**Servo module for the build-your-own-robot kit**

**Who and why**
- Primary schools buy our kits from the catalogue. Children use them to animate cardboard and scrap.
- They need a small plug-in motor module. Its output turns to an angle set by a sensor on the kit's hub.
- 2,000 a year.

**What it must do**
- Turn 180° in a plane parallel to the card. Unloaded, a half turn takes 0.5 s or less.
- Give 0.157 N m at stall.
- Hold a 50 g craft piece at least 20 mm from the axis, also on upright card. Children tie pieces on with cord or wire up to 3 mm thick.
- Let a child reverse the direction without tools.

**What it must fit**
- Hub cable: 3.5 mm three-contact plug (IEC 60603-11), with tip 5 V, ring sensor level and sleeve ground.
- The hub feeds up to five modules, and cuts them all off above 1 A in total. Each may use 1 W running. A lasting jam must settle at 0.2 A or less.
- Kit split pins: four 4.2 mm holes on a 35 mm square, with 9.2 mm free for each head.
- Our programming cable: 2 x 3 pins at 2.54 mm pitch.

**Limits**
- 70 x 70 mm on the card, 25 mm in front of it and 20 mm behind it. Children can cut the card.
- 30 g without the cable.
- Dry classrooms, 10 to 35 °C.
- The drive can be changed at our bench without soldering.
- Parts and labour: 10 euros.

**Our shop**
- We have assembly and test benches, desktop printers, a laser cutter and hand tools. Nearby firms do moulding, machining, sheet metal and electronics, and distributors supply catalogue parts.

# The design

**What the drive has to deliver**

On upright card the axis is horizontal, so the craft piece hangs on the output. With attachment holes 22 mm out, 50 g asks 0.05 × 9.81 × 0.022 = 0.011 N m. The stall figure of 0.157 N m is the harder demand: it puts 0.157 / 0.022 = 7.1 N on an outer hole. I allow a third of stall, 0.052 N m, as a steady load. That holds 50 g with its centre up to about 100 mm from the axis.

A small 5 V geared stepper gives about 0.035 N m and 90°/s. It fails on torque, and takes 2 s for a half turn. A hobby servo of the 9 g class gives 0.177 N m at 4.8 V and about 600°/s, so a half turn takes 0.3 s. It also senses its own angle. The 20 g class would bring the module from 23 g to 34 g, over the limit. Metal gears would stand a stall better, but such servos typically cost about twice as much, so the 10 euro aim settles on plastic gears.

**Sinking the servo through the card**

The servo with its horn and screw is 35 mm tall. Standing on a 1.6 mm base it would rise 36.6 mm from the card, against 25 allowed. Laid on its side it turns in the wrong plane. So it hangs through the base by its ears. That leaves 20.6 mm in front of the card and 14.4 mm behind it. The child cuts one plain hole of 35 x 15 mm, which takes the servo, its nuts and its lead, and leaves about 7 mm of card to the pin holes.

The output axis goes to the centre of the base, so the case sits 5.2 mm off centre. A 25 mm long output arm then turns well inside a 30 mm radius. With the case centred, its tip would reach 30.2 mm on one side.

**The circuit board is the chassis**

A moulded housing might need a 5,000 euro tool. Over 2,000 modules that is 2.50 euros each in the first year, a quarter of the cost aim. The module needs a circuit board anyway, so the board carries everything. It is FR4, 1.6 mm thick and round, which leaves no corners to catch. The pin heads reach 24.75 + 4.6 = 29.35 mm from the centre, so 60 mm across just holds them.

A board house etches it, routes it and places the chip parts. Routing asks for relieved corners in the servo's window. The panel's tabs leave stubs 0.3 mm proud, which are sanded.

The window is 23.6 x 12.6 mm and takes cases up to 23 x 12.2 mm, because makers of this class differ. Two M2 x 8 screws, 28 mm apart, clamp the ears with lock nuts. The torque alone puts 0.157 / 0.028 = 5.6 N on each. Ear, board and nut add up to 6.3 mm, so a 6 mm screw would end inside the locking ring.

**Getting the lead past the board**

The servo's three wires leave low on the case, below the board, and its plug must end up above. I order the servo with a 50 mm lead and a small keyed plug, so no wire is crimped or soldered here. The lead lies along the case under a tape and rises through a bay beside the window. It then arches over to a socket under the output plate. The bay adds 1.5 mm beside the nominal case for 1 mm wires. It also meets one ear hole, which becomes an open slot. No wire crosses the moving joint.

**A plate that stays driven if its glue fails**

The bought horn fits the servo's spline but has only 1 mm holes, too small for cord. A plate with its own spline would need teeth 0.2 mm deep, finer than a printed line. So an oval plate of 50 x 30 mm takes the horn in a pocket. PLA suits 35 °C, and filament printing needs no tool. A flat cut sheet would be quicker to make, but glue alone would then drive it or keep it on.

The horn drops in from above and its hub sits in a bore. The plate ends 0.6 mm above the servo's tower, so it is shut in between arms and servo. If the epoxy lets go, the plate can sink only 0.6 mm. Then 1.0 mm of the 1.4 mm arms still drives it, with about 0.7° of play each way.

The servo's own plain bearings take the side load. The 7.1 N at the plate puts about 10 N on the upper one, or 2 MPa on 4.8 x 1 mm. The last gear's teeth push harder: 0.157 / 0.0046 = 34 N at stall, shared by both bearings. About 24 N of that falls on the upper one, so the bearings have to be tested at stall along with the pinions.

**Signal, reversing and jams**

The side-entry jack is rated at 1 A. Its axis lies 4.6 mm above the card, so plug grips up to 9 mm thick clear it. The plate passes 5.6 mm above the jack.

A six-pin controller reads the sensor level and makes two pulse trains, one mirrored. A slide switch picks one for the servo. Its knob stands 0.8 mm past the rim for a finger. Left midway it passes no pulses and the servo stops. At full speed the servo and controller would use 1.03 W, just over the 1 W allowed, so the controller spreads a half turn over 0.4 s.

At stall the servo would take 0.65 A. With four other modules at 0.2 A that makes 1.45 A, and the hub cuts out. A resettable fuse in the servo's feed holds 0.25 A and trips by 0.5 A. I estimate that a lasting jam then settles at about 0.12 A. Clear resin covers the other chip parts against foil and wire scraps. The fuse stays bare because it swells as it trips.

The servo's stops should lie 190° apart. Each module's stops are measured, and its end pulses are set 5° inside them.

**Assembly and repair**

Jack, switch and lead socket are soldered to the populated board, and the resin is poured. The servo goes straight down through the window, with its lead against the case. Then come the ear screws. Their nuts are held by the flats with pliers, since a nut's corner comes within 0.5 mm of the case. The lead is plugged in, the stops are measured, the firmware is loaded and the lead is taped. Last, the horn is glued into the plate, pushed on at mid travel and screwed down.

To change a servo, take off the horn screw, plate, plug, tape and ear screws, and lift it out. The spare needs the same short lead and its own end pulses.

**Check against the brief**

- **Travel:** to be tested on each module. It is 180° with stops 190° apart. This class scatters from about 180° to 210°, and a servo with 180° gives only 170°, so such units must be sorted out at measuring.
- **Speed:** to be tested. The controller spreads a half turn over 0.4 s, which leaves the servo 0.1 s to catch up. At full speed the rating gives 0.3 s.
- **Stall torque:** missed just after a tripped fuse has reset, at an estimated 0.14 N m. With a cold fuse of 1 ohm the servo sees 4.4 V and gives 0.177 × 4.4 / 4.8 = 0.16 N m, but only until the fuse trips. The last plastic pinions don't bear stall for long; that is the price of the cheaper servo. An electronic cut-off switch must replace the fuse and end each jam before it harms the pinions. With at most 0.2 ohm it leaves the servo 5 − 0.65 × 0.2 = 4.87 V, and so 0.18 N m. Its circuit, its trip current and the way it resets have to be worked out. Its delay has to be tested, and metal gears follow if the pinions still fail.
- **Craft piece:** met, 0.011 N m against 0.052 steady, at 22 mm, with 4 mm holes. Knots must lie on top: under the plate there is only 4.9 mm of room over the servo's case, and 0.6 mm over its tower.
- **Running power:** missed by estimate, at 5 × 0.205 = 1.03 W at full speed. The motor's estimated 0.2 A uses the whole watt, and the controller adds up to 5 mA. How much the slower turn saves has to be tested with the 50 g piece on, which adds about 0.65 × 0.011 / 0.184 = 0.04 A. It doesn't cover reversing: when the switch is thrown, the pulses jump to their mirror image and the servo follows at full speed. So the switch must signal the controller instead of picking a pulse train, and the controller must slow the reversal too. On the full 5 V the servo would stall at 0.184 N m, so holding 0.052 N m would take about 0.65 × 0.052 / 0.184 = 0.18 A.
- **Lasting jam:** to be tested for the settled current, and missed at the hub. Until the fuse trips, the hub may still cut out if other modules are running: 0.157 N m alone takes 0.65 × 0.157 / 0.184 = 0.55 A, and four others add 0.8 A. How long does the hub bear such a peak?
- **Size:** met, 63.6 x 61.1 mm of the 70 x 70 allowed, over jack, knob and tab stubs, with 20.6 mm in front of the card and 14.4 mm behind.
- **Mass:** met by estimate, 23 g against 30.
- **Pins, plug and programming cable:** met. The 4.2 mm holes lie on a 35 mm square with 9.2 mm free round each, the jack takes the 3.5 mm plug, and six empty 1 mm holes at 2.54 mm pitch take the 2 x 3 pins. Soldered legs stand about 1 mm under the board and press into the card.
- **Reversing:** met, by hand: a finger slides the knob 2 mm.
- **Drive change without soldering:** met, since the lead unplugs and three screws free the servo.
- **Classroom use:** to be tested at 35 °C with the cut-off switch, because the fuse holds less than its 0.25 A there and so comes close to the motor's 0.2 A. Servo, jack and switch are not sealed, which suits dry rooms, and PLA softens only above about 55 °C.
- **Cost:** not costed. The bare board, the plastic-geared servo and the untooled plate serve it, but parts and labour, with the cut-off switch, still have to be added up against the 10 euros.

Two trade-offs remain. Nylon horns glue poorly, so the bond needs a test. The 20-tooth spline sets the plate only to the nearest 18°, so it may rest up to 9° off.

The model that follows doesn't have the cut-off switch or the slowed reversal. Please release no modules until both are in and tested, the cost is known to fit, the slower turn is shown to stay within 1 W, and the hub is shown to bear a jam's peak until the switch cuts it off.

design.py (build123d, millimetres) builds the pieces and their assembly, and ends with product, the parts list, where each made piece names the folder of its shop programs. Its other words: bodies: what moves as one, the first standing still; joins: how the copies of a body hold; joints: a tree, each at 0 in the pose drawn; holds_by: the pair that keeps a setting, or hand, or load; stops: copies that meet at the end of a range; couples: gears, screws, belts and cables; cables: drawn only; order: each copy with the way it comes from, and how far; show: about six seconds of the product at work; stands: false if it is held, hung or bolted down; mounted: what a wall, door or bench holds; in_place: wound, tied or threaded where it sits; yearly: how many are made in a year; spec: the ratings, loads, sizes and flows of such a product; drives: what moves each axis; tools: tool points with their payload. Part 1 of 2:

FILE: design.py
"""BYOR servo module: a round circuit board carries a 9 g servo, whose horn turns an oval plate through 180 degrees."""
import math

from build123d import *


# ---- Round board: the chassis. +x points to the jack, +y to the switch
BOARD_D = 60
BOARD_T = 1.6
MOUNT_SQUARE, MOUNT_D, MOUNT_KEEP_D = 35, 4.2, 9.2  # for the kit's split pins, and the room of their heads
TAB_ANGLES, TAB_W, TAB_PROUD = (180, 270), 4, 0.3  # stubs of the panel's break-off tabs
BITE_D, BITE_PITCH, BITE_COUNT = 0.6, 0.9, 4  # drilled across each tab, which is broken there and sanded; drawn as part of the outline
HEADER_Y, HEADER_PITCH, HEADER_DRILL = -26.45, 2.54, 1.0  # AVR TPI header, 2 x 3, left empty
FIDUCIAL = (24, 13.2)
WINDOW_L, WINDOW_W, WINDOW_RELIEF_D = 23.6, 12.6, 1.6  # takes the largest 9 g case, 23 x 12.2
BAY_END, BAY_SIDE, BAY_FROM = 2, 1.5, (-13.5, -2.6)  # room beside the case for the lead, round one corner of the window
EAR_DRILL = 2.2  # clearance for the M2 screws; the one beside the bay opens into it

# ---- Keyed socket on top of the board, under the plate, and plug on the servo's lead: JST ZH, three ways, side entry
LEAD_AT, LEAD_PITCH, LEAD_DRILL = (5.8, 11), 1.5, 0.7
SOCKET_L, SOCKET_W, SOCKET_H, SOCKET_WALL, SOCKET_DEPTH = 6, 6, 3.7, 0.5, 3.5
SOCKET_PIN_D, SOCKET_PIN_L, SOCKET_BACK = 0.5, 2.7, 1.4  # the row of pins lies this far from its back
PLUG_L, PLUG_GRIP_L, PLUG_GRIP_H, PLUG_KEY_W, PLUG_CORE_DEPTH, PLUG_TIGHT = 4.6, 0.8, 3.4, 1.2, 1, 0.04

# ---- The lead turns round the case's corner, runs along its side under a tape, rises through the bay and arches over to the plug
RUN_Z, RUN_END_X, ARCH_R, ARCH_LEAN = 8.5, -6.5, 4.7, 20  # of the middle core; the arch is its slack
TAPE_W, TAPE_T, TAPE_SLOPE_L, TAPE_Z = 9, 0.1, 0.8, (0.5, 14)

# ---- Chip parts: package, place and turn. All but C3 lie under the plate
PACKAGES = {"0603": (2.6, 1.1, 0.9), "1206": (4.2, 1.9, 1.7), "SOT-23": (3.4, 3.1, 1.3), "SOT-23-6": (3.7, 3.1, 1.5)}  # room over pads and body
CHIPS = {
    "U1": ("SOT-23-6", (-1.0, -12.3), 0),
    "C1": ("0603", (3.4, -11.5), 90),
    "C2": ("1206", (4.2, -8.8), 180),
    "C3": ("0603", (4.0, -15.3), 180),
    "R1": ("0603", (6.6, -11.3), 180),
    "R2": ("0603", (1.9, -11.5), 90),
    "R3": ("0603", (-5.6, -10.9), 180),
    "R4": ("0603", (-5.6, -13.7), 180),
    "R5": ("0603", (14.6, 2.7), 180),
    "D1": ("SOT-23", (14.6, 0), 180),
}
INLET_CHIPS = ("D1", "R5")  # behind the jack
FUSE_AT = (14.6, 8.3)  # the servo's resettable fuse; it swells as it trips, so no resin covers it
RESIN_T, RESIN_SKIN = 0.4, 0.2  # the clear pool, and its film over the parts
RESIN_EDGE = [(-7.3, -15.4), (-4.7, -16.9), (-1.7, -17.3), (1.3, -16.8), (4.3, -17.2), (6.5, -17.1), (7.1, -14.8),
              (8.4, -11.5), (7.4, -7.6), (3.5, -7.1), (-1.5, -7.8), (-6.5, -8.6), (-8.2, -11.8)]
RESIN_DROP_AT, RESIN_DROP = (14.6, 0.8), (2.6, 3.8)  # a second pool behind the jack, and its half axes

# ---- Jack, for the 3.5 mm three-contact plug of IEC 60603-11. Its origin is the foot of its front face
JACK_X, JACK_L, JACK_W, JACK_SHIFT = 30.4, 12, 6.8, 0.4
JACK_H = 6
NOSE_D, NOSE_L, NOSE_EDGE = 5.8, 2.9, 0.25
JACK_BORE, JACK_BORE_L = 3.6, 14
RING_WINDOW, TIP_WINDOW, JACK_WINDOW_Y = (-4.8, 3.4, 1.9), (-8.9, 1.8, 1.9), -0.2  # x, length, width
JACK_NOTCH = (-7.8, 1.0, 0.6, 1.5)  # x, length, width, depth
CONTACT_T, CONTACT_W, CONTACT_SUNK = 0.3, 1.3, 0.5  # thickness and depth
CONTACT_BOW = [(-0.5, 0), (-0.1, 0), (0.2, -1), (0.4, -0.5)]  # a tongue's side view, in window lengths and in its dip to the plug
JACK_LEGS = {"T": (-JACK_L - CONTACT_T / 2, 0, 0), "R": (-9, -2.3, 90), "S": (-3, -2.3, 90)}  # x, y and turn of tip, ring and sleeve
JACK_LEG_W, JACK_DRILL, LEG_L = 0.8, 1.1, 2.6

# ---- Reversing slide switch, two poles, side knob
SWITCH_Y, SWITCH_L, SWITCH_W = 27, 9, 3.6
SWITCH_H, SHELL_T = 3.5, 0.25
SHELL_SIDE_L, SHELL_END_W, SHELL_DROP = 6.2, 2.4, 2.6
SWITCH_PITCH, SWITCH_ROWS, SWITCH_DRILL, SWITCH_LEG = 2.5, 3.3, 0.9, (0.6, 0.3)
KNOB_W, KNOB_OUT, KNOB_TRAVEL = 1.5, 2, 2
KNOB_Z, SLIDER_L, SLIDER_W, SLIDER_PLAY = 1.6, 4.5, 2, 0.05

# ---- Servo case, 9 g class. The output axis is the origin; the whole servo lies under the plate
CASE_L, CASE_W, CASE_R, WALL = 22.4, 12, 1, 0.8
CASE_X = (CASE_W - CASE_L) / 2
SEAM_Z, DECK_Z, ROOF_Z, TOWER_Z, SPLINE_Z = 4, 16, 22.7, 27, 31  # the ears' underside is level with the deck
DECK_T, LOBE_R, CASE_EDGE = 1, 3, 0.3
EAR_SPAN, EAR_PITCH, EAR_T, EAR_SLOT = 32, 28, 2.5, 1.1
POST_INSET, POST_R, COLLAR_R, COLLAR_H = 1.1, 1.05, 0.8, 0.5
CASE_SCREW_D, CASE_SCREW_L, CASE_HEAD_D, CASE_HEAD_H, CASE_HEAD_SEAT = 1, 19, 1.9, 0.7, 0.8
BOSS_R, PIN_D, PIN_FOOT_Z, PIN_L = 1.1, 1, 13.5, 13
RUN_PLAY, END_PLAY = 0.08, 0.05  # plain bearings on the diameter; each gear along its axis
CORE_D, CORE_PITCH, NOTCH_W, NOTCH_H = 1, 1.1, 3.6, 1.2  # the lead's cores and their way out

# ---- Gear train: module, pinion teeth, wheel teeth of each stage, 261:1 in all
STAGES = [(0.2, 9, 47), (0.25, 10, 38), (0.3, 8, 32), (0.4, 7, 23)]
PRESSURE_ANGLE, SHIFT, ADDENDUM, DEDENDUM, BACKLASH = 20, 0.5, 0.9, 1.15, 0.12  # the last four in modules
CENTRES = [module * (pinion + wheel) / 2 for module, pinion, wheel in STAGES]
PIN_X = -CENTRES[3]
MOTOR_X = PIN_X - CENTRES[0]
WHEEL_Z = (16.45, 17.75, 19.25, 22)  # underside of each wheel
WHEEL_T = (1, 1.2, 2, 3)
PINION_Z, PINION_H, LAST_PINION_TOP = 16.25, 1.5, 25.4
STEM_D, STEM_FLAT, STEM_FOOT_Z, THRUST_D, THRUST_H, SHOULDER_D = 1.3, 0.3, 12, 3, 0.3, 6
LUG_R, LUG_ANGLE, STOP_ANGLE, STOP_GAP = 4, 24, 20, 0.2
SPLINE_D, SPLINE_ROOT_D, SPLINE_TEETH, SPLINE_L, SPLINE_PLAY = 4.8, 4.4, 20, 3.2, 0.02  # 20-tooth micro servo spline
TRAVEL, OVERTRAVEL = 180, 5  # each module's end pulses are set this far inside its own servo's stops

# ---- Motor, potentiometer and driver board
MOTOR_D, MOTOR_FLATS, MOTOR_L, MOTOR_SHAFT_D, MOTOR_BOSS_D, MOTOR_EDGE = 10, 8, 12, 0.8, 3.6, 0.4
MOTOR_Z = DECK_Z - DECK_T - MOTOR_L
MOTOR_TAG, MOTOR_TAG_Y, MOTOR_VENT_D, MOTOR_VENTS = (1.5, 0.3), 3.2, 1, (2.6, 6)
POT_W, POT_H, POT_CORNER, POT_ROTOR_D, POT_ROTOR_T, POT_HUB_D = 9.2, 3.4, 1.8, 6.6, 2, 3
POT_Z = DECK_Z - DECK_T - POT_H
CLIP_W, CLIP_T, CLIP_BARB, CLIP_HEAD = 2, 0.6, 0.3, 0.7
POT_LEG_X, POT_LEG_PITCH, POT_LEG_W, POT_LEG_TIP, POT_LEG_T = -4.2, 2.5, 1.5, 0.7, 0.3
DRIVER_L, DRIVER_W, DRIVER_T, DRIVER_X, DRIVER_Z, DRIVER_CORNER = 19, 9.4, 0.8, -5.5, 2, 1.6
DRIVER_TOP = DRIVER_Z + DRIVER_T
TAIL_L = 0.3  # tags and legs stand this far under the driver board
SO8_X, SO8_BODY, SO8_SPAN, SO8_PITCH, SO8_LEG = -0.6, (4.9, 3.9, 1.5), 6, 1.27, (0.4, 0.6)
DRIVER_PAD_X, DRIVER_PASSIVE, DRIVER_PASSIVES = 3, (1.6, 0.8, 0.6), (2.2, 7.8)  # where the cores end; four chip parts and their grid

# ---- Cross horn and its screw
HORN_ANGLE = 3.5
HORN_ARMS = [(180, 18.4, 7, 5, 7), (0, 16.2, 5.9, 4.4, 6), (90, 8.4, 4, 4.5, 2), (270, 8.4, 4, 4.5, 2)]  # way, length, root width, first hole, holes
HORN_TIP_W, HORN_TIP_R, HORN_HOLE_D, HORN_HOLE_PITCH = 4, 1.5, 1, 2
HORN_T, HUB_D, HUB_H, LEAD_IN = 1.4, 6.8, 5.2, 0.3
HORN_Z = SPLINE_Z - SPLINE_L
FLANGE_D, HEAD_D, RECESS_W, RECESS_SPAN, RECESS_CONE_D = 5.2, 3.8, 0.55, 2.3, 1.6
FLANGE_T, HEAD_H, HEAD_EDGE, RECESS_DEPTH = 0.4, 2, 0.9, 1.3
SCREW_D, SCREW_PITCH, HORN_SCREW_L, PILOT_D, PILOT_DEPTH = 2, 0.6, 6, 1.6, 5

# ---- Oval plate
PLATE_L, PLATE_W, PLATE_HOLE_D, PLATE_END_HOLES, PLATE_SQUARE = 50, 30, 4, 44, 20
POCKET_DEPTH, BED_CHAMFER = 1.6, 0.4
POCKET_PLAY, POCKET_R = 0.2, 0.5  # a side, which glue fills; the corners at the arms' ends
GLUE_LINE, GLUE_LEDGE = 0.2, 0.6  # the horn lies on a ledge round a bed of glue
TOWER_GAP = 0.6  # less than half the arms' thickness: the plate is shut in between horn and servo, and can't leave the arms
PLATE_Z = TOWER_Z + TOWER_GAP
PLATE_T = HORN_Z + HUB_H - HORN_T + POCKET_DEPTH - PLATE_Z

# ---- ISO 7045 M2 screws go through ears and board into ISO 10511 lock nuts
EAR_SCREW_L, PAN_D, PAN_H = 8, 4, 1.6
NUT_AF, NUT_HEX_H, NUT_H, NUT_COLLAR_D = 4, 1.6, 2.2, 3.8

BOARD_TOP = DECK_Z
BOARD_Z = BOARD_TOP - BOARD_T
EAR_HOLES = [(CASE_X + side * EAR_PITCH / 2, 0) for side in (-1, 1)]
POSTS = [(CASE_X + i * (CASE_L / 2 - POST_INSET), j * (CASE_W / 2 - POST_INSET)) for i in (-1, 1) for j in (-1, 1)]
MOUNT_HOLES = [(i * MOUNT_SQUARE / 2, j * MOUNT_SQUARE / 2) for i in (-1, 1) for j in (-1, 1)]
HEADER_HOLES = [(i * HEADER_PITCH, HEADER_Y + j * HEADER_PITCH / 2) for i in (1, 0, -1) for j in (1, -1)]  # pins 1 to 6
LEAD_HOLES = [(LEAD_AT[0], LEAD_AT[1] + k * LEAD_PITCH) for k in (1, 0, -1)]  # pulse, 5 V, ground
PLUG_NOSE_X = LEAD_AT[0] + SOCKET_BACK - SOCKET_L + SOCKET_DEPTH
JACK_HOLES = {name: (JACK_X + x, y) for name, (x, y, _) in JACK_LEGS.items()}
SWITCH_HOLES = [(i * SWITCH_PITCH, SWITCH_Y + j * SWITCH_ROWS / 2) for j in (1, -1) for i in (-j, 0, j)]  # pins 1 to 6
POT_LEGS = [(POT_LEG_X, k * POT_LEG_PITCH) for k in (-1, 0, 1)]

UP = (Align.CENTER, Align.CENTER, Align.MIN)
DOWN = (Align.CENTER, Align.CENTER, Align.MAX)


def polar(radius, angle):
    return radius * math.cos(math.radians(angle)), radius * math.sin(math.radians(angle))


def level(z):
    return Plane.XY.offset(z)


def rim(part, end):
    """The outer edges of a piece's top (-1) or bottom (0) face."""
    return part.faces().sort_by(Axis.Z)[end].outer_wire().edges()


# ---------------------------------------------------------------- sketches

def board_outline():
    """The rim with its tab stubs, and the servo's window with relieved corners and a bay for the lead."""
    relief_r = WINDOW_RELIEF_D / 2
    bay_x, bay_y = CASE_W / 2 + BAY_END, CASE_W / 2 + BAY_SIDE
    with BuildSketch() as outline:
        Circle(BOARD_D / 2)
        for angle in TAB_ANGLES:
            with Locations(Location(polar(BOARD_D / 2 + TAB_PROUD, angle), angle)):
                Rectangle(TAB_W / 2, TAB_W, align=(Align.MAX, Align.CENTER))
                with GridLocations(0, BITE_PITCH, 1, BITE_COUNT):
                    Circle(BITE_D / 2, mode=Mode.SUBTRACT)
        with Locations((CASE_X, 0)):
            Rectangle(WINDOW_L, WINDOW_W, mode=Mode.SUBTRACT)
            with GridLocations(WINDOW_L - relief_r, WINDOW_W - relief_r, 2, 2):
                Circle(relief_r, mode=Mode.SUBTRACT)
        with Locations(BAY_FROM):
            RectangleRounded(bay_x - BAY_FROM[0], bay_y - BAY_FROM[1], relief_r, align=Align.MIN, mode=Mode.SUBTRACT)
        SlotCenterPoint((CASE_W / 2, 0), EAR_HOLES[1], EAR_DRILL, mode=Mode.SUBTRACT)
    return outline.sketch


def involute_teeth(module, teeth, shift, aim):
    """A spur gear's outline with one tooth pointing at the angle aim."""
    alpha = math.radians(PRESSURE_ANGLE)
    pitch_r = module * teeth / 2
    base_r = pitch_r * math.cos(alpha)
    tip_r, root_r = pitch_r + module * (shift + ADDENDUM), pitch_r + module * (shift - DEDENDUM)
    half_tooth = (math.pi / 2 + 2 * shift * math.tan(alpha) - BACKLASH / 2) / teeth + math.tan(alpha) - alpha

    def flank(radius, middle, side):
        roll = math.acos(min(base_r / radius, 1))
        return polar(radius, middle + side * math.degrees(half_tooth - math.tan(roll) + roll))

    start_r = max(base_r, root_r)
    radii = [start_r + (tip_r - start_r) * (k / 4) ** 1.5 for k in range(5)]
    with BuildSketch() as gear:
        with BuildLine():
            for k in range(teeth):
                middle = aim + 360 * k / teeth
                for side in (-1, 1):
                    Spline([flank(r, middle, side) for r in radii])
                    if root_r < base_r:
                        Line(flank(root_r, middle, side), flank(base_r, middle, side))
                Line(flank(tip_r, middle, -1), flank(tip_r, middle, 1))
                Line(flank(root_r, middle, 1), flank(root_r, middle + 360 / teeth, -1))
        make_face()
    return gear.sketch


def pinion_outline(stage, toward):
    module, teeth, _ = STAGES[stage]
    return involute_teeth(module, teeth, SHIFT, toward)


def wheel_outline(stage, toward):
    """A gap faces the pinion."""
    module, _, teeth = STAGES[stage]
    return involute_teeth(module, teeth, -SHIFT, toward + 180 / teeth)


def spline_outline(play, turn):
    with BuildSketch() as serration:
        Polygon(*[polar((SPLINE_ROOT_D if k % 2 else SPLINE_D) / 2 + play, turn + 180 * k / SPLINE_TEETH)
                  for k in range(2 * SPLINE_TEETH)], align=None)
    return serration.sketch


def sector(inner_r, outer_r, start, end):
    with BuildSketch() as arc:
        with BuildLine():
            for radius in (inner_r, outer_r):
                CenterArc((0, 0), radius, start, end - start)
            for angle in (start, end):
                Line(polar(inner_r, angle), polar(outer_r, angle))
        make_face()
    return arc.sketch


def case_outline():
    with BuildSketch() as outline:
        with Locations((CASE_X, 0)):
            RectangleRounded(CASE_L, CASE_W, CASE_R)
    return outline.sketch


def case_room():
    """Inside the walls, less the four screw posts."""
    with BuildSketch() as room:
        with Locations((CASE_X, 0)):
            Rectangle(CASE_L - 2 * WALL, CASE_W - 2 * WALL)
        with Locations(POSTS):
            Circle(POST_R, mode=Mode.SUBTRACT)
    return room.sketch


def tower_outline(inset):
    with BuildSketch() as tower:
        Circle(CASE_W / 2 - inset)
        with Locations((PIN_X, 0)):
            Circle(LOBE_R - inset)
    return tower.sketch


def stem_section(play):
    """The flat that turns the potentiometer."""
    with BuildSketch() as section:
        Circle(STEM_D / 2 + play)
        with Locations((STEM_D / 2 - STEM_FLAT + play, 0)):
            Rectangle(STEM_D, 2 * STEM_D, align=(Align.MIN, Align.CENTER), mode=Mode.SUBTRACT)
    return section.sketch


def plug_section(tight):
    """A rib on top lets the plug in one way round only."""
    with BuildSketch() as section:
        Rectangle(SOCKET_W - 2 * SOCKET_WALL + tight, SOCKET_H - 2 * SOCKET_WALL)
        Rectangle(PLUG_KEY_W, SOCKET_H / 2, align=(Align.CENTER, Align.MIN))
    return section.sketch


def horn_outline(play, tip_r):
    """Four arms with rounded tips; the two long ones taper from the side of the cross, the two short ones are straight."""
    half_tip, root_x = HORN_TIP_W / 2 + play, HORN_TIP_W / 2
    with BuildSketch() as cross:
        for way, length, root_w, _, _ in HORN_ARMS:
            half_root, end = root_w / 2 + play, length + play
            with Locations(Rotation(0, 0, way)):
                Polygon((0, -half_root), (root_x, -half_root), (end, -half_tip), (end, half_tip), (root_x, half_root), (0, half_root), align=None)
        fillet(cross.vertices().sort_by_distance((0, 0, 0))[-2 * len(HORN_ARMS):], tip_r)
    return cross.sketch


# ---------------------------------------------------------------- pieces that the shop makes

def make_board():
    with BuildPart() as board:
        extrude(board_outline(), amount=BOARD_T)
        for places, drill in ((MOUNT_HOLES, MOUNT_D), (EAR_HOLES[:1], EAR_DRILL), (HEADER_HOLES, HEADER_DRILL), (LEAD_HOLES, LEAD_DRILL),
                              (list(JACK_HOLES.values()), JACK_DRILL), (SWITCH_HOLES, SWITCH_DRILL)):
            with Locations(places):
                Hole(drill / 2)
    return board.part


def make_oval_plate():
    bore_r = HUB_D / 2 + POCKET_PLAY
    with BuildPart() as plate:
        with BuildSketch():
            Ellipse(PLATE_L / 2, PLATE_W / 2)
        extrude(amount=PLATE_T)
        chamfer(rim(plate, 0), BED_CHAMFER)
        with BuildSketch(level(PLATE_T)):
            add(horn_outline(POCKET_PLAY, POCKET_R))
            Circle(bore_r + BED_CHAMFER)
        extrude(amount=-POCKET_DEPTH, mode=Mode.SUBTRACT)
        with BuildSketch(level(PLATE_T - POCKET_DEPTH)):
            add(horn_outline(-GLUE_LEDGE, HORN_TIP_R - GLUE_LEDGE))
        extrude(amount=-GLUE_LINE, mode=Mode.SUBTRACT)
        with Locations((0, 0, PLATE_T - POCKET_DEPTH)):
            CounterSinkHole(bore_r, bore_r + LEAD_IN, counter_sink_angle=90)
        with GridLocations(PLATE_SQUARE, PLATE_SQUARE, 2, 2):
            Hole(PLATE_HOLE_D / 2)
        with GridLocations(PLATE_END_HOLES, 0, 2, 1):
            Hole(PLATE_HOLE_D / 2)
    return plate.part


# ---------------------------------------------------------------- bought parts on the board

def resin(pool, refs):
    """A pool on the board that rises as a film over each part; it really wets the parts, and is drawn round their boxes"""
    with BuildPart() as coat:
        extrude(pool, amount=RESIN_T)
        for skin, mode in ((RESIN_SKIN, Mode.ADD), (0, Mode.SUBTRACT)):
            for package, at, turn in (CHIPS[ref] for ref in refs):
                length, width, height = PACKAGES[package]
                with Locations(Location(at, turn)):
                    Box(length + 2 * skin, width + 2 * skin, height + skin, align=UP, mode=mode)
    return coat.part


def make_circuit_coating():
    with BuildSketch() as pool:
        with BuildLine():
            Spline(RESIN_EDGE, periodic=True)
        make_face()
    return resin(pool.sketch, [ref for ref in CHIPS if ref not in INLET_CHIPS])


def make_diode_coating():
    with BuildSketch() as pool:
        with Locations(RESIN_DROP_AT):
            Ellipse(*RESIN_DROP)
    return resin(pool.sketch, INLET_CHIPS)


def make_lead_socket():
    """Its middle pin goes down through the board at the origin, and its mouth looks to -x."""
    mouth = Plane.YZ.offset(SOCKET_BACK - SOCKET_L)
    with BuildPart() as socket:
        with Locations((SOCKET_BACK, 0)):
            Box(SOCKET_L, SOCKET_W, SOCKET_H, align=(Align.MAX, Align.CENTER, Align.MIN))
        with BuildSketch(mouth):
            with Locations((0, SOCKET_H / 2)):
                add(plug_section(0))
        extrude(amount=SOCKET_DEPTH, mode=Mode.SUBTRACT)
        with BuildSketch(mouth.offset(SOCKET_DEPTH)):
            with Locations((0, SOCKET_H / 2)):
                with GridLocations(LEAD_PITCH, 0, len(LEAD_HOLES), 1):
                    Circle(SOCKET_PIN_D / 2)
        extrude(amount=-SOCKET_PIN_L)
        with GridLocations(0, LEAD_PITCH, 1, len(LEAD_HOLES)):
            Cylinder(SOCKET_PIN_D / 2, SOCKET_PIN_L, align=DOWN)
    return socket.part


def make_lead_plug():
    """The middle of its nose is the origin, and the cores leave toward -x."""
    back = Plane.YZ.offset(-PLUG_L)
    with BuildPart() as plug:
        with BuildSketch(back):
            add(plug_section(PLUG_TIGHT))
        extrude(amount=PLUG_L)
        chamfer(plug.faces().sort_by(Axis.X)[-1].edges(), LEAD_IN)
        with BuildSketch(back):
            Rectangle(SOCKET_W, PLUG_GRIP_H)
        extrude(amount=PLUG_GRIP_L)
        for bore, depth in ((SOCKET_PIN_D, PLUG_L), (CORE_D + RUN_PLAY, PLUG_CORE_DEPTH)):
            with BuildSketch(back):
                with GridLocations(LEAD_PITCH, 0, len(LEAD_HOLES), 1):
                    Circle(bore / 2)
            extrude(amount=depth, mode=Mode.SUBTRACT)
    return plug.part


def make_lead_tape():
    """It sticks to the case's side, y = 0, above and below the three cores."""
    half = len(LEAD_HOLES) * CORE_PITCH / 2
    path = [(0, TAPE_Z[0]), (0, RUN_Z - half - TAPE_SLOPE_L), (CORE_PITCH, RUN_Z - half),
            (CORE_PITCH, RUN_Z + half), (0, RUN_Z + half + TAPE_SLOPE_L), (0, TAPE_Z[1])]
    with BuildPart() as tape:
        with BuildSketch(Plane.YZ):
            Polygon(*[(y + TAPE_T, z) for y, z in path], *path[::-1], align=None)
        extrude(amount=TAPE_W / 2, both=True)
    return tape.part


def make_jack_body():
    # the sleeve's contact, and the metal between each tongue and its leg, are left out
    axis_z = JACK_H / 2
    with BuildPart() as jack:
        with Locations((-JACK_L / 2, JACK_SHIFT)):
            Box(JACK_L, JACK_W, JACK_H, align=UP)
        with BuildSketch(Plane.YZ):
            with Locations((0, axis_z)):
                Circle(NOSE_D / 2)
        extrude(amount=NOSE_L)
        with BuildSketch(Plane.YZ.offset(NOSE_L)):
            with Locations((0, axis_z)):
                Circle(JACK_BORE / 2)
        extrude(amount=-JACK_BORE_L, mode=Mode.SUBTRACT)
        chamfer(jack.faces().sort_by(Axis.X)[-1].edges(), NOSE_EDGE)
        for x, length, width in (RING_WINDOW, TIP_WINDOW):
            with Locations((x, JACK_WINDOW_Y, JACK_H)):
                Box(length, width, axis_z, align=DOWN, mode=Mode.SUBTRACT)
        x, length, width, depth = JACK_NOTCH
        with Locations((x, JACK_SHIFT, JACK_H)):
            with GridLocations(0, JACK_W - width, 1, 2):
                Box(length, width, depth, align=DOWN, mode=Mode.SUBTRACT)
        with Locations([Location((x, y), turn) for x, y, turn in JACK_LEGS.values()]):
            Box(CONTACT_T, JACK_LEG_W, JACK_H, align=UP, mode=Mode.SUBTRACT)
    return jack.part


def jack_spring(window):
    """A contact tongue that reaches from the rear of its window down to the plug."""
    _, length, _ = window
    dip = (JACK_H - JACK_BORE) / 2 - CONTACT_SUNK
    path = [(along * length, down * dip) for along, down in CONTACT_BOW]
    with BuildPart() as spring:
        with BuildSketch(Plane.XZ):
            Polygon(*[(x, z - CONTACT_T) for x, z in path], *path[::-1], align=None)
        extrude(amount=CONTACT_W / 2, both=True)
    return spring.part


def make_jack_ring_spring():
    return jack_spring(RING_WINDOW)


def make_jack_tip_spring():
    return jack_spring(TIP_WINDOW)


def make_jack_leg():
    with BuildPart() as leg:
        Box(CONTACT_T, JACK_LEG_W, JACK_H, align=UP)
        Box(CONTACT_T, JACK_LEG_W, LEG_L, align=DOWN)
    return leg.part


def make_switch_body():
    # contacts and detent are left out
    with BuildPart() as body:
        Box(SWITCH_L, SWITCH_W, SWITCH_H - SHELL_T, align=UP)
        add(make_switch_shell(), mode=Mode.SUBTRACT)
        with Locations((0, 0, KNOB_Z - SLIDER_PLAY)):
            Box(SLIDER_L + KNOB_TRAVEL, SLIDER_W + 2 * SLIDER_PLAY, SWITCH_H, align=UP, mode=Mode.SUBTRACT)
            Box(KNOB_W + KNOB_TRAVEL + 2 * SLIDER_PLAY, SWITCH_W, SWITCH_H, align=(Align.CENTER, Align.MIN, Align.MIN), mode=Mode.SUBTRACT)
    return body.part


def make_switch_shell():
    """A steel lid, folded down over the four sides."""
    with BuildPart() as shell:
        with BuildSketch(level(SWITCH_H)):
            Rectangle(SHELL_SIDE_L, SWITCH_W)
            Rectangle(SWITCH_L, SHELL_END_W)
            Rectangle(SWITCH_L - 2 * SHELL_T, SWITCH_W - 2 * SHELL_T)
        extrude(amount=-SHELL_DROP)
        with Locations((0, 0, SWITCH_H - SHELL_T)):
            Box(SWITCH_L - 2 * SHELL_T, SWITCH_W - 2 * SHELL_T, SWITCH_H, align=DOWN, mode=Mode.SUBTRACT)
            Box(KNOB_W + KNOB_TRAVEL + 2 * SLIDER_PLAY, SWITCH_W, SWITCH_H, align=(Align.CENTER, Align.MIN, Align.MAX), mode=Mode.SUBTRACT)
    return shell.part


def make_switch_knob():
    height = SWITCH_H - SHELL_T - SLIDER_PLAY - KNOB_Z
    with BuildPart() as knob:
        Box(SLIDER_L, SLIDER_W, height, align=UP)
        Box(KNOB_W, SWITCH_W / 2 + KNOB_OUT, height, align=(Align.CENTER, Align.MIN, Align.MIN))
    return knob.part


def make_switch_leg():
    with BuildPart() as leg:
        Box(*SWITCH_LEG, LEG_L, align=DOWN)
    return leg.part


# ---------------------------------------------------------------- the servo, bought complete

def make_servo_bottom_cover():
    with BuildPart() as cover:
        extrude(case_outline(), amount=SEAM_Z)
        chamfer(rim(cover, 0), CASE_EDGE)
        with BuildSketch(level(WALL)):
            add(case_room())
        extrude(amount=SEAM_Z, mode=Mode.SUBTRACT)
        with Locations(POSTS):
            Hole((CASE_SCREW_D + RUN_PLAY) / 2)
            Box(2 * POST_INSET, 2 * POST_INSET, CASE_HEAD_SEAT, align=UP, mode=Mode.SUBTRACT)
        with Locations((CASE_W / 2, 0, SEAM_Z)):
            Box(3 * WALL, NOTCH_W, NOTCH_H, align=DOWN, mode=Mode.SUBTRACT)
    return cover.part


def make_servo_middle_case():
    height = DECK_Z - SEAM_Z
    ceiling = height - DECK_T
    with BuildPart() as case:
        extrude(case_outline(), amount=height)
        extrude(case_room(), amount=ceiling, mode=Mode.SUBTRACT)
        # a web holds the motor against the end wall, and carries the gear pin's seat
        with Locations((MOTOR_X + MOTOR_FLATS / 2, 0, ceiling)):
            Box(WALL, CASE_W - 2 * WALL, MOTOR_L / 2, align=(Align.MIN, Align.CENTER, Align.MAX))
        with Locations((PIN_X, 0, PIN_FOOT_Z - WALL - SEAM_Z)):
            Cylinder(BOSS_R, WHEEL_Z[0] - END_PLAY - PIN_FOOT_Z + WALL, align=UP)
        with Locations((0, 0, height)):
            Cylinder(BOSS_R, WHEEL_Z[1] - END_PLAY - DECK_Z, align=UP)
            with Locations(POSTS):
                Cylinder(COLLAR_R, COLLAR_H, align=UP)
        with Locations((PIN_X, 0, PIN_FOOT_Z - SEAM_Z)):
            Cylinder(PIN_D / 2, PIN_L, align=UP, mode=Mode.SUBTRACT)
        Hole((STEM_D + RUN_PLAY) / 2)
        with Locations((MOTOR_X, 0)):
            Hole(MOTOR_BOSS_D / 2)
        with Locations(POSTS):
            Hole((CASE_SCREW_D + RUN_PLAY) / 2)
        with Locations((0, 0, ceiling)):
            with GridLocations(0, POT_W - CLIP_T - CLIP_BARB, 1, 2):
                Box(CLIP_W + RUN_PLAY, CLIP_T + CLIP_BARB, DECK_T, align=UP, mode=Mode.SUBTRACT)
    return case.part


def make_servo_top_cover():
    roof, top = ROOF_Z - DECK_Z, TOWER_Z - DECK_Z
    ceiling = top - DECK_T
    stop_from = TRAVEL / 2 + OVERTRAVEL + LUG_ANGLE / 2
    with BuildPart() as cover:
        extrude(case_outline(), amount=roof)
        with BuildSketch():
            with Locations((CASE_X, 0)):
                RectangleRounded(EAR_SPAN, CASE_W, CASE_R)
            with Locations(EAR_HOLES):
                Circle(EAR_DRILL / 2, mode=Mode.SUBTRACT)
            with Locations((CASE_X, 0)):
                with GridLocations((EAR_SPAN + EAR_PITCH) / 2, 0, 2, 1):
                    Rectangle((EAR_SPAN - EAR_PITCH) / 2, EAR_SLOT, mode=Mode.SUBTRACT)
        extrude(amount=EAR_T)
        extrude(tower_outline(0), amount=top)
        fillet(rim(cover, -1), CASE_EDGE)
        extrude(case_room(), amount=roof - WALL, mode=Mode.SUBTRACT)
        extrude(tower_outline(WALL), amount=ceiling, mode=Mode.SUBTRACT)
        # the two end stops, and the upper seat of the gear pin
        with BuildSketch(level(ceiling)):
            for start in (stop_from, -stop_from - STOP_ANGLE):
                add(sector(SHOULDER_D / 2 + STOP_GAP, CASE_W / 2 - WALL / 2, start, start + STOP_ANGLE))
        extrude(amount=WHEEL_Z[3] + WHEEL_T[3] + STOP_GAP - DECK_Z - ceiling)
        with Locations((PIN_X, 0, LAST_PINION_TOP + END_PLAY - DECK_Z)):
            Cylinder(BOSS_R, DECK_T, align=UP)
        with Locations((PIN_X, 0, PIN_FOOT_Z - DECK_Z)):
            Cylinder(PIN_D / 2, PIN_L, align=UP, mode=Mode.SUBTRACT)
        Hole((SPLINE_D + RUN_PLAY) / 2)
        with Locations(POSTS):
            Cylinder(COLLAR_R, COLLAR_H, align=UP, mode=Mode.SUBTRACT)
            Cylinder(CASE_SCREW_D / 2, roof - 2 * WALL, align=UP, mode=Mode.SUBTRACT)
    return cover.part


def pan_screw(shank_d, length, head_d, head_h, flange=None):
    """A cross-recessed pan head on z = 0, the shank below it; the recess and the crown go with the head's size."""
    size = head_d / HEAD_D
    with BuildPart() as screw:
        Cylinder(head_d / 2, head_h, align=UP)
        fillet(rim(screw, -1), min(HEAD_EDGE * size, head_h / 2))
        if flange:
            Cylinder(flange[0] / 2, flange[1], align=UP)
        Cylinder(shank_d / 2, length, align=DOWN)
        chamfer(rim(screw, 0), shank_d / 8)
        span, width, floor = RECESS_SPAN * size, RECESS_W * size, head_h * (1 - RECESS_DEPTH / HEAD_H)
        for plane in (Plane.XZ, Plane.YZ):
            with BuildSketch(plane):
                Polygon((-span / 2, head_h), (-width / 2, floor), (width / 2, floor), (span / 2, head_h), align=None)
            extrude(amount=width / 2, both=True, mode=Mode.SUBTRACT)
        with Locations((0, 0, floor)):
            Cone(width / 4, RECESS_CONE_D * size / 2, head_h - floor, align=UP, mode=Mode.SUBTRACT)
    return screw.part


def make_servo_case_screw():
    return pan_screw(CASE_SCREW_D, CASE_SCREW_L, CASE_HEAD_D, CASE_HEAD_H)


def make_servo_motor():
    # magnets, armature and brushes are one solid with the can
    tail = MOTOR_Z - DRIVER_Z + TAIL_L
    with BuildPart() as motor:
        with BuildSketch():
            Circle(MOTOR_D / 2)
            Rectangle(MOTOR_FLATS, MOTOR_D + 1, mode=Mode.INTERSECT)
        extrude(amount=MOTOR_L)
        fillet(rim(motor, -1), MOTOR_EDGE)
        with Locations((0, 0, MOTOR_L)):
            with GridLocations(*MOTOR_VENTS, 2, 2):
                Hole(MOTOR_VENT_D / 2, MOTOR_EDGE)
            Cylinder(MOTOR_BOSS_D / 2, DECK_T, align=UP)
        Cylinder(MOTOR_BOSS_D / 2, tail, align=DOWN)
        with GridLocations(0, 2 * MOTOR_TAG_Y, 1, 2):
            Box(*MOTOR_TAG, tail, align=DOWN)
        Cylinder((MOTOR_SHAFT_D + RUN_PLAY) / 2, MOTOR_L + DECK_T, align=UP, mode=Mode.SUBTRACT)
    return motor.part


def make_servo_motor_shaft():
    with BuildPart() as shaft:
        Cylinder(MOTOR_SHAFT_D / 2, PINION_Z + PINION_H - MOTOR_Z - END_PLAY, align=UP)
    return shaft.part


def make_servo_pinion():
    with BuildPart() as pinion:
        extrude(pinion_outline(0, 0), amount=PINION_H)
        Hole(MOTOR_SHAFT_D / 2)
    return pinion.part


def compound_gear(stage, driven_from, drives_toward, top_z, axle_d):
    """The wheel of one stage under the pinion of the next."""
    with BuildPart() as gear:
        extrude(wheel_outline(stage, driven_from), amount=WHEEL_T[stage])
        extrude(pinion_outline(stage + 1, drives_toward), amount=top_z - WHEEL_Z[stage])
        Hole((axle_d + RUN_PLAY) / 2)
    return gear.part


def make_servo_first_gear():
    return compound_gear(0, 180, 0, WHEEL_Z[2] - END_PLAY, PIN_D)


def make_servo_second_gear():
    return compound_gear(1, 180, 180, WHEEL_Z[3] - THRUST_H - END_PLAY, STEM_D)


def make_servo_third_gear():
    return compound_gear(2, 0, 0, LAST_PINION_TOP, PIN_D)


def make_servo_output_gear():
    foot = WHEEL_Z[3]
    shoulder, top = TOWER_Z - DECK_T - END_PLAY - foot, SPLINE_Z - foot
    with BuildPart() as gear:
        extrude(wheel_outline(3, 180), amount=WHEEL_T[3])
        Cylinder(SHOULDER_D / 2, shoulder, align=UP)
        extrude(sector(SPLINE_D / 2, LUG_R, -LUG_ANGLE / 2, LUG_ANGLE / 2), amount=shoulder - STOP_GAP, dir=(0, 0, 1))
        Cylinder(SPLINE_D / 2, top - SPLINE_L - STOP_GAP, align=UP)
        Cylinder(SPLINE_ROOT_D / 2 - SPLINE_PLAY, top, align=UP)
        with BuildSketch(level(top - SPLINE_L - STOP_GAP)):
            add(spline_outline(0, HORN_ANGLE))
        extrude(amount=SPLINE_L + STOP_GAP - LEAD_IN)
        with Locations((0, 0, top)):
            Hole(PILOT_D / 2, PILOT_DEPTH)
        # the stem is the second gear's axle and the potentiometer's shaft
        Cylinder(THRUST_D / 2, THRUST_H, align=DOWN)
        Cylinder(STEM_D / 2, foot - POT_Z - POT_H, align=DOWN)
        extrude(stem_section(0), amount=STEM_FOOT_Z - foot)
    return gear.part


def make_servo_gear_pin():
    with BuildPart() as pin:
        Cylinder(PIN_D / 2, PIN_L, align=UP)
        chamfer(pin.edges().filter_by(GeomType.CIRCLE), PIN_D / 10)
    return pin.part


def make_servo_potentiometer():
    outer, latch = POT_W / 2, POT_H + DECK_T
    with BuildPart() as pot:
        with BuildSketch() as plan:
            Rectangle(POT_W, POT_W)
            chamfer(plan.vertices().group_by(Axis.X)[-1], POT_CORNER)
        extrude(amount=POT_H)
        with Locations((0, 0, POT_H)):
            CounterBoreHole((POT_HUB_D + RUN_PLAY) / 2, POT_ROTOR_D / 2 + RUN_PLAY, POT_ROTOR_T + 2 * END_PLAY)
        with BuildSketch(Plane.YZ):
            Polygon((outer - CLIP_T, POT_H), (outer, POT_H), (outer, latch), (outer + CLIP_BARB, latch),
                    (outer - CLIP_BARB, latch + CLIP_HEAD), (outer - CLIP_T, latch + CLIP_HEAD), align=None)
            mirror(about=Plane.YZ)
        extrude(amount=CLIP_W / 2, both=True)
    return pot.part


def make_servo_wiper():
    with BuildPart() as wiper:
        Cylinder(POT_HUB_D / 2, POT_H - END_PLAY, align=UP)
        with Locations((0, 0, POT_H - END_PLAY)):
            Cylinder(POT_ROTOR_D / 2, POT_ROTOR_T, align=DOWN)
        extrude(stem_section(SPLINE_PLAY), amount=POT_H, mode=Mode.SUBTRACT)
    return wiper.part


def make_servo_potentiometer_leg():
    with BuildPart() as leg:
        Box(POT_LEG_T, POT_LEG_W, POT_Z - DRIVER_TOP, align=UP)
        Box(POT_LEG_T, POT_LEG_TIP, DRIVER_T + TAIL_L, align=DOWN)
    return leg.part


def make_servo_driver_board():
    # its tracks and the lead's solder pads are left out
    with BuildPart() as board:
        with BuildSketch() as plan:
            with Locations((DRIVER_X, 0)):
                Rectangle(DRIVER_L, DRIVER_W)
            chamfer(plan.vertices(), DRIVER_CORNER)
            with Locations((MOTOR_X, 0)):
                Circle(MOTOR_BOSS_D / 2 + RUN_PLAY, mode=Mode.SUBTRACT)
                with GridLocations(0, 2 * MOTOR_TAG_Y, 1, 2):
                    Rectangle(*MOTOR_TAG, mode=Mode.SUBTRACT)
            with Locations(POT_LEGS):
                Rectangle(POT_LEG_T, POT_LEG_TIP, mode=Mode.SUBTRACT)
        extrude(amount=DRIVER_T)
    return board.part


def make_servo_driver_chip():
    with BuildPart() as chip:
        Box(*SO8_BODY, align=UP)
        with GridLocations(SO8_PITCH, 0, 4, 1):
            Box(SO8_LEG[0], SO8_SPAN, SO8_LEG[1], align=UP)
    return chip.part


def make_servo_driver_passive():
    with BuildPart() as passive:
        Box(*DRIVER_PASSIVE, align=UP)
    return passive.part


# ---------------------------------------------------------------- horn and fasteners

def make_cross_horn():
    with BuildPart() as horn:
        with BuildSketch(level(HUB_H)):
            add(horn_outline(0, HORN_TIP_R))
        extrude(amount=-HORN_T)
        chamfer(rim(horn, 0), LEAD_IN)
        for way, _, _, first, count in HORN_ARMS:
            with Locations([polar(first + k * HORN_HOLE_PITCH, way) for k in range(count)]):
                Hole(HORN_HOLE_D / 2)
        Cylinder(HUB_D / 2, HUB_H, align=UP)
        chamfer(rim(horn, 0), LEAD_IN)
        extrude(spline_outline(SPLINE_PLAY, 0), amount=SPLINE_L, mode=Mode.SUBTRACT)
        Cone(SPLINE_D / 2 + LEAD_IN / 3, SPLINE_ROOT_D / 2, LEAD_IN, align=UP, mode=Mode.SUBTRACT)
        Hole(EAR_DRILL / 2)
    return horn.part


def make_horn_screw():
    return pan_screw(SCREW_D, HORN_SCREW_L, HEAD_D, HEAD_H, flange=(FLANGE_D, FLANGE_T))


def make_ear_screw():
    return pan_screw(SCREW_D, EAR_SCREW_L, PAN_D, PAN_H)


def make_ear_nut():
    with BuildPart() as nut:
        Cylinder(NUT_AF / 2 + LEAD_IN, NUT_HEX_H, align=UP)
        chamfer(nut.edges().filter_by(GeomType.CIRCLE), LEAD_IN)
        with BuildSketch():
            RegularPolygon(NUT_AF / 2, 6, major_radius=False)
        extrude(amount=NUT_HEX_H, mode=Mode.INTERSECT)
        Cylinder(NUT_COLLAR_D / 2, NUT_H, align=UP)
        fillet(rim(nut, -1), LEAD_IN)
        Hole(SCREW_D / 2)
    return nut.part

if __name__ == "__main__":
    jack_leg, switch_leg, pot_leg = make_jack_leg(), make_switch_leg(), make_servo_potentiometer_leg()
    case_screw, ear_screw, ear_nut = make_servo_case_screw(), make_ear_screw(), make_ear_nut()
    passive = make_servo_driver_passive()
    spring_z = BOARD_TOP + JACK_H - CONTACT_SUNK
    assembly = Compound(children=[
        Location((0, 0, BOARD_Z)) * make_board(),  # Board-1
        Location((0, 0, BOARD_TOP)) * make_circuit_coating(),  # Circuit coating-1
        Location((0, 0, BOARD_TOP)) * make_diode_coating(),  # Diode coating-1
        Location((*LEAD_AT, BOARD_TOP)) * make_lead_socket(),  # Lead socket-1
        Location((PLUG_NOSE_X, LEAD_AT[1], BOARD_TOP + SOCKET_H / 2)) * make_lead_plug(),  # Lead plug-1
        Location((0, CASE_W / 2, 0)) * make_lead_tape(),  # Lead tape-1
        Location((JACK_X, 0, BOARD_TOP)) * make_jack_body(),  # Jack body-1
        Location((JACK_X + RING_WINDOW[0], JACK_WINDOW_Y, spring_z)) * make_jack_ring_spring(),  # Jack ring spring-1
        Location((JACK_X + TIP_WINDOW[0], JACK_WINDOW_Y, spring_z)) * make_jack_tip_spring(),  # Jack tip spring-1
        *[Location((JACK_X + x, y, BOARD_TOP), (0, 0, turn)) * jack_leg for x, y, turn in JACK_LEGS.values()],  # Jack leg
        Location((0, SWITCH_Y, BOARD_TOP)) * make_switch_body(),  # Switch body-1
        Location((0, SWITCH_Y, BOARD_TOP)) * make_switch_shell(),  # Switch shell-1
        Location((-KNOB_TRAVEL / 2, SWITCH_Y, BOARD_TOP + KNOB_Z)) * make_switch_knob(),  # Switch knob-1
        *[Location((x, y, BOARD_TOP)) * switch_leg for x, y in SWITCH_HOLES],  # Switch leg
        Location((0, 0, 0)) * make_servo_bottom_cover(),  # Servo bottom cover-1
        Location((0, 0, SEAM_Z)) * make_servo_middle_case(),  # Servo middle case-1
        Location((0, 0, DECK_Z)) * make_servo_top_cover(),  # Servo top cover-1
        *[Location((x, y, CASE_HEAD_SEAT), (180, 0, 0)) * case_screw for x, y in POSTS],  # Servo case screw
        Location((MOTOR_X, 0, MOTOR_Z)) * make_servo_motor(),  # Servo motor-1
        Location((MOTOR_X, 0, MOTOR_Z + END_PLAY)) * make_servo_motor_shaft(),  # Servo motor shaft-1
        Location((MOTOR_X, 0, PINION_Z)) * make_servo_pinion(),  # Servo pinion-1
        Location((PIN_X, 0, PIN_FOOT_Z)) * make_servo_gear_pin(),  # Servo gear pin-1
        Location((PIN_X, 0, WHEEL_Z[0])) * make_servo_first_gear(),  # Servo first gear-1
        Location((0, 0, WHEEL_Z[1])) * make_servo_second_gear(),  # Servo second gear-1
        Location((PIN_X, 0, WHEEL_Z[2])) * make_servo_third_gear(),  # Servo third gear-1
        Location((0, 0, WHEEL_Z[3])) * make_servo_output_gear(),  # Servo output gear-1
        Location((0, 0, POT_Z)) * make_servo_potentiometer(),  # Servo potentiometer-1
        Location((0, 0, POT_Z)) * make_servo_wiper(),  # Servo wiper-1
        *[Location((x, y, DRIVER_TOP)) * pot_leg for x, y in POT_LEGS],  # Servo potentiometer leg
        Location((0, 0, DRIVER_Z)) * make_servo_driver_board(),  # Servo driver board-1
        Location((SO8_X, 0, DRIVER_TOP)) * make_servo_driver_chip(),  # Servo driver chip-1
        *[Location((SO8_X, 0, DRIVER_TOP)) * place * passive for place in GridLocations(*DRIVER_PASSIVES, 2, 2)],  # Servo driver passive
        *[Location((x, y, DECK_Z + EAR_T)) * ear_screw for x, y in EAR_HOLES],  # Ear screw
        *[Location((x, y, BOARD_Z), (180, 0, 0)) * ear_nut for x, y in EAR_HOLES],  # Ear nut
        Location((0, 0, PLATE_Z), (0, 0, HORN_ANGLE)) * make_oval_plate(),  # Oval plate-1
        Location((0, 0, HORN_Z), (0, 0, HORN_ANGLE)) * make_cross_horn(),  # Cross horn-1
        Location((0, 0, HORN_Z + HUB_H)) * make_horn_screw(),  # Horn screw-1
    ])


# ---------------------------------------------------------------- the product

SERVO = "micro servo SG90, 9 g, 4.8 to 6 V, 0.177 N m at 4.8 V, 180 degrees, 190 between its stops"
JACK = "3.5 mm stereo jack socket, side entry, through-hole, 1 A"
SWITCH = "slide switch MSK-22D18, DPDT, side knob, 0.3 A"
RESIN = "clear acrylic conformal coating resin"
CASE_BLUE, GEAR_WHITE = "#1f46c8 clear plastic", "#f3f1ea plastic"
STALL_NM, STALL_A, VOLTS = 0.157, 0.65, 5


def part_of(unit, material, finish, grams):
    return {"bought": unit, "material": material, "finish": finish, "grams": grams}


def copies(name, count):
    return [f"{name}-{k + 1}" for k in range(count)]


def hinge(name, x, z):
    return {"name": name, "type": "hinge", "on": "base", "moves": name, "at": [x, 0, z], "axis": [0, 0, 1]}


def mesh(stage, faster, slower, between):
    _, pinion, wheel = STAGES[stage]
    return {"follows": faster, "drive": slower, "ratio": -wheel / pinion, "between": between}


def turn(start, way, toward, radius, angle):
    """Place and heading at every 45 degrees of a bend."""
    way, toward = Vector(way), Vector(toward).normalized()
    steps = [polar(1, step) for step in range(0, angle + 1, 45)]
    return [(Vector(start) + (way * sin + toward * (1 - cos)) * radius, way * cos + toward * sin) for cos, sin in steps]


def core(k, colour):
    """One core of the servo's lead, from its pad on the driver board to the plug."""
    aside = (1 - k) * CORE_PITCH
    out_z, run_y, run_z = DRIVER_TOP + NOTCH_H / 2, CASE_W / 2 + CORE_PITCH / 2, RUN_Z - aside
    across, radius = Vector(0, run_y - aside, run_z - out_z), ARCH_R + aside
    stations = [
        ((DRIVER_PAD_X, aside, out_z), (1, 0, 0)),
        *turn((CASE_W / 2, aside, out_z), (1, 0, 0), across, across.length / 2, 180),
        *turn((RUN_END_X, run_y, run_z), (-1, 0, 0), (0, 0, 1), radius, 90),
        *turn((RUN_END_X - radius, run_y, BOARD_Z), (0, 0, 1), polar(1, ARCH_LEAN), radius, 90),
        ((PLUG_NOSE_X - PLUG_L, LEAD_HOLES[k][1], BOARD_TOP + SOCKET_H / 2), (1, 0, 0)),
    ]
    return {"d": CORE_D, "finish": f"{colour} plastic", "through": [["base", list(at), list(way)] for at, way in stations]}


PIECES = {
    "Board": {"folder": "board", "material": "FR4", "finish": "green solder mask"},
    "Oval plate": {"folder": "oval_plate", "material": "PLA", "finish": "#e9e7e4 plastic"},
    "Circuit coating": {"bought": RESIN, "material": "acrylic", "finish": "clear", "grams": 0.08},
    "Diode coating": {"bought": RESIN, "material": "acrylic", "finish": "clear", "grams": 0.02},
    "Lead socket": {"bought": "JST ZH header S3B-ZR, 3 ways, side entry, 1 A", "material": "PA6", "finish": "#efe9d8 plastic", "grams": 0.08},
    "Lead plug": {"bought": "JST ZH plug ZHR-3, 1 A, supplied on the servo's 50 mm lead", "material": "PA6", "finish": "#efe9d8 plastic", "grams": 0.08},
    "Lead tape": {"bought": f"self-adhesive polyester tape, {TAPE_W} mm wide", "material": "PET", "finish": "black plastic", "grams": 0.02},
    "Jack body": part_of(JACK, "PA6-GF30", "black plastic", 0.55),
    "Jack ring spring": part_of(JACK, "phosphor bronze", "nickel", 0.011),
    "Jack tip spring": part_of(JACK, "phosphor bronze", "nickel", 0.006),
    "Jack leg": part_of(JACK, "brass C260", "tin", 0.018),
    "Switch body": part_of(SWITCH, "PA6", "black plastic", 0.1),
    "Switch shell": part_of(SWITCH, "steel DC01", "nickel", 0.14),
    "Switch knob": part_of(SWITCH, "acetal (POM)", "black plastic", 0.03),
    "Switch leg": part_of(SWITCH, "brass C260", "tin", 0.004),
    "Servo bottom cover": part_of(SERVO, "PC", CASE_BLUE, 0.45),
    "Servo middle case": part_of(SERVO, "PC", CASE_BLUE, 1.1),
    "Servo top cover": part_of(SERVO, "PC", CASE_BLUE, 1.2),
    "Servo case screw": part_of(SERVO, "cold-heading steel C10C", "nickel", 0.13),
    "Servo motor": part_of(SERVO, "steel DC01", "zinc steel", 3.9),
    "Servo motor shaft": part_of(SERVO, "stainless steel 420", "steel", 0.06),
    "Servo pinion": part_of(SERVO, "acetal (POM)", GEAR_WHITE, 0.01),
    "Servo gear pin": part_of(SERVO, "stainless steel 420", "steel", 0.08),
    "Servo first gear": part_of(SERVO, "acetal (POM)", GEAR_WHITE, 0.1),
    "Servo second gear": part_of(SERVO, "acetal (POM)", GEAR_WHITE, 0.12),
    "Servo third gear": part_of(SERVO, "acetal (POM)", GEAR_WHITE, 0.22),
    "Servo output gear": part_of(SERVO, "acetal (POM)", GEAR_WHITE, 0.4),
    "Servo potentiometer": part_of(SERVO, "PBT-GF30", "#6fcf5a plastic", 0.3),
    "Servo wiper": part_of(SERVO, "acetal (POM)", "black plastic", 0.1),
    "Servo potentiometer leg": part_of(SERVO, "brass C260", "tin", 0.03),
    "Servo driver board": part_of(SERVO, "FR4", "green solder mask", 0.27),
    "Servo driver chip": part_of(SERVO, "epoxy", "black plastic", 0.08),
    "Servo driver passive": part_of(SERVO, "ceramic", "#b08a5a plastic", 0.003),
    "Cross horn": {"bought": "SG90 cross horn, 20-tooth spline, supplied with the servo", "material": "PA6", "finish": "#d3ccc6 plastic", "grams": 0.4},
    "Horn screw": {"bought": "flanged pan-head self-tapping screw 2 x 6, supplied with the servo", "material": "cold-heading steel C10C", "finish": "nickel", "grams": 0.3,
                   "threads": [{"male": True, "d": SCREW_D, "pitch": -SCREW_PITCH, "from": [0, 0, 0], "to": [0, 0, -HORN_SCREW_L]}]},
    "Ear screw": {"bought": f"ISO7045 M{SCREW_D}x{EAR_SCREW_L}", "finish": "zinc steel"},
    "Ear nut": {"bought": f"ISO10511 M{SCREW_D}", "finish": "zinc steel"},
}
COUNTS = {"Jack leg": len(JACK_HOLES), "Switch leg": len(SWITCH_HOLES), "Servo case screw": len(POSTS), "Servo potentiometer leg": len(POT_LEGS),
          "Servo driver passive": 4}


def unit(name):
    """All copies that arrive as one bought unit."""
    return [copy for piece, data in PIECES.items() if data.get("bought") == name for copy in copies(piece, COUNTS.get(piece, 1))]


product = {
    "name": "BYOR servo module",
    "yearly": 2000,
    "pieces": PIECES,
    "bodies": {
        "base": ["Board-1"],
        "plate": ["Servo output gear-1", "Servo wiper-1", "Cross horn-1", "Oval plate-1", "Horn screw-1"],
        "third gear": ["Servo third gear-1"],
        "second gear": ["Servo second gear-1"],
        "first gear": ["Servo first gear-1"],
        "rotor": ["Servo motor shaft-1", "Servo pinion-1"],
        "knob": ["Switch knob-1"],
    },
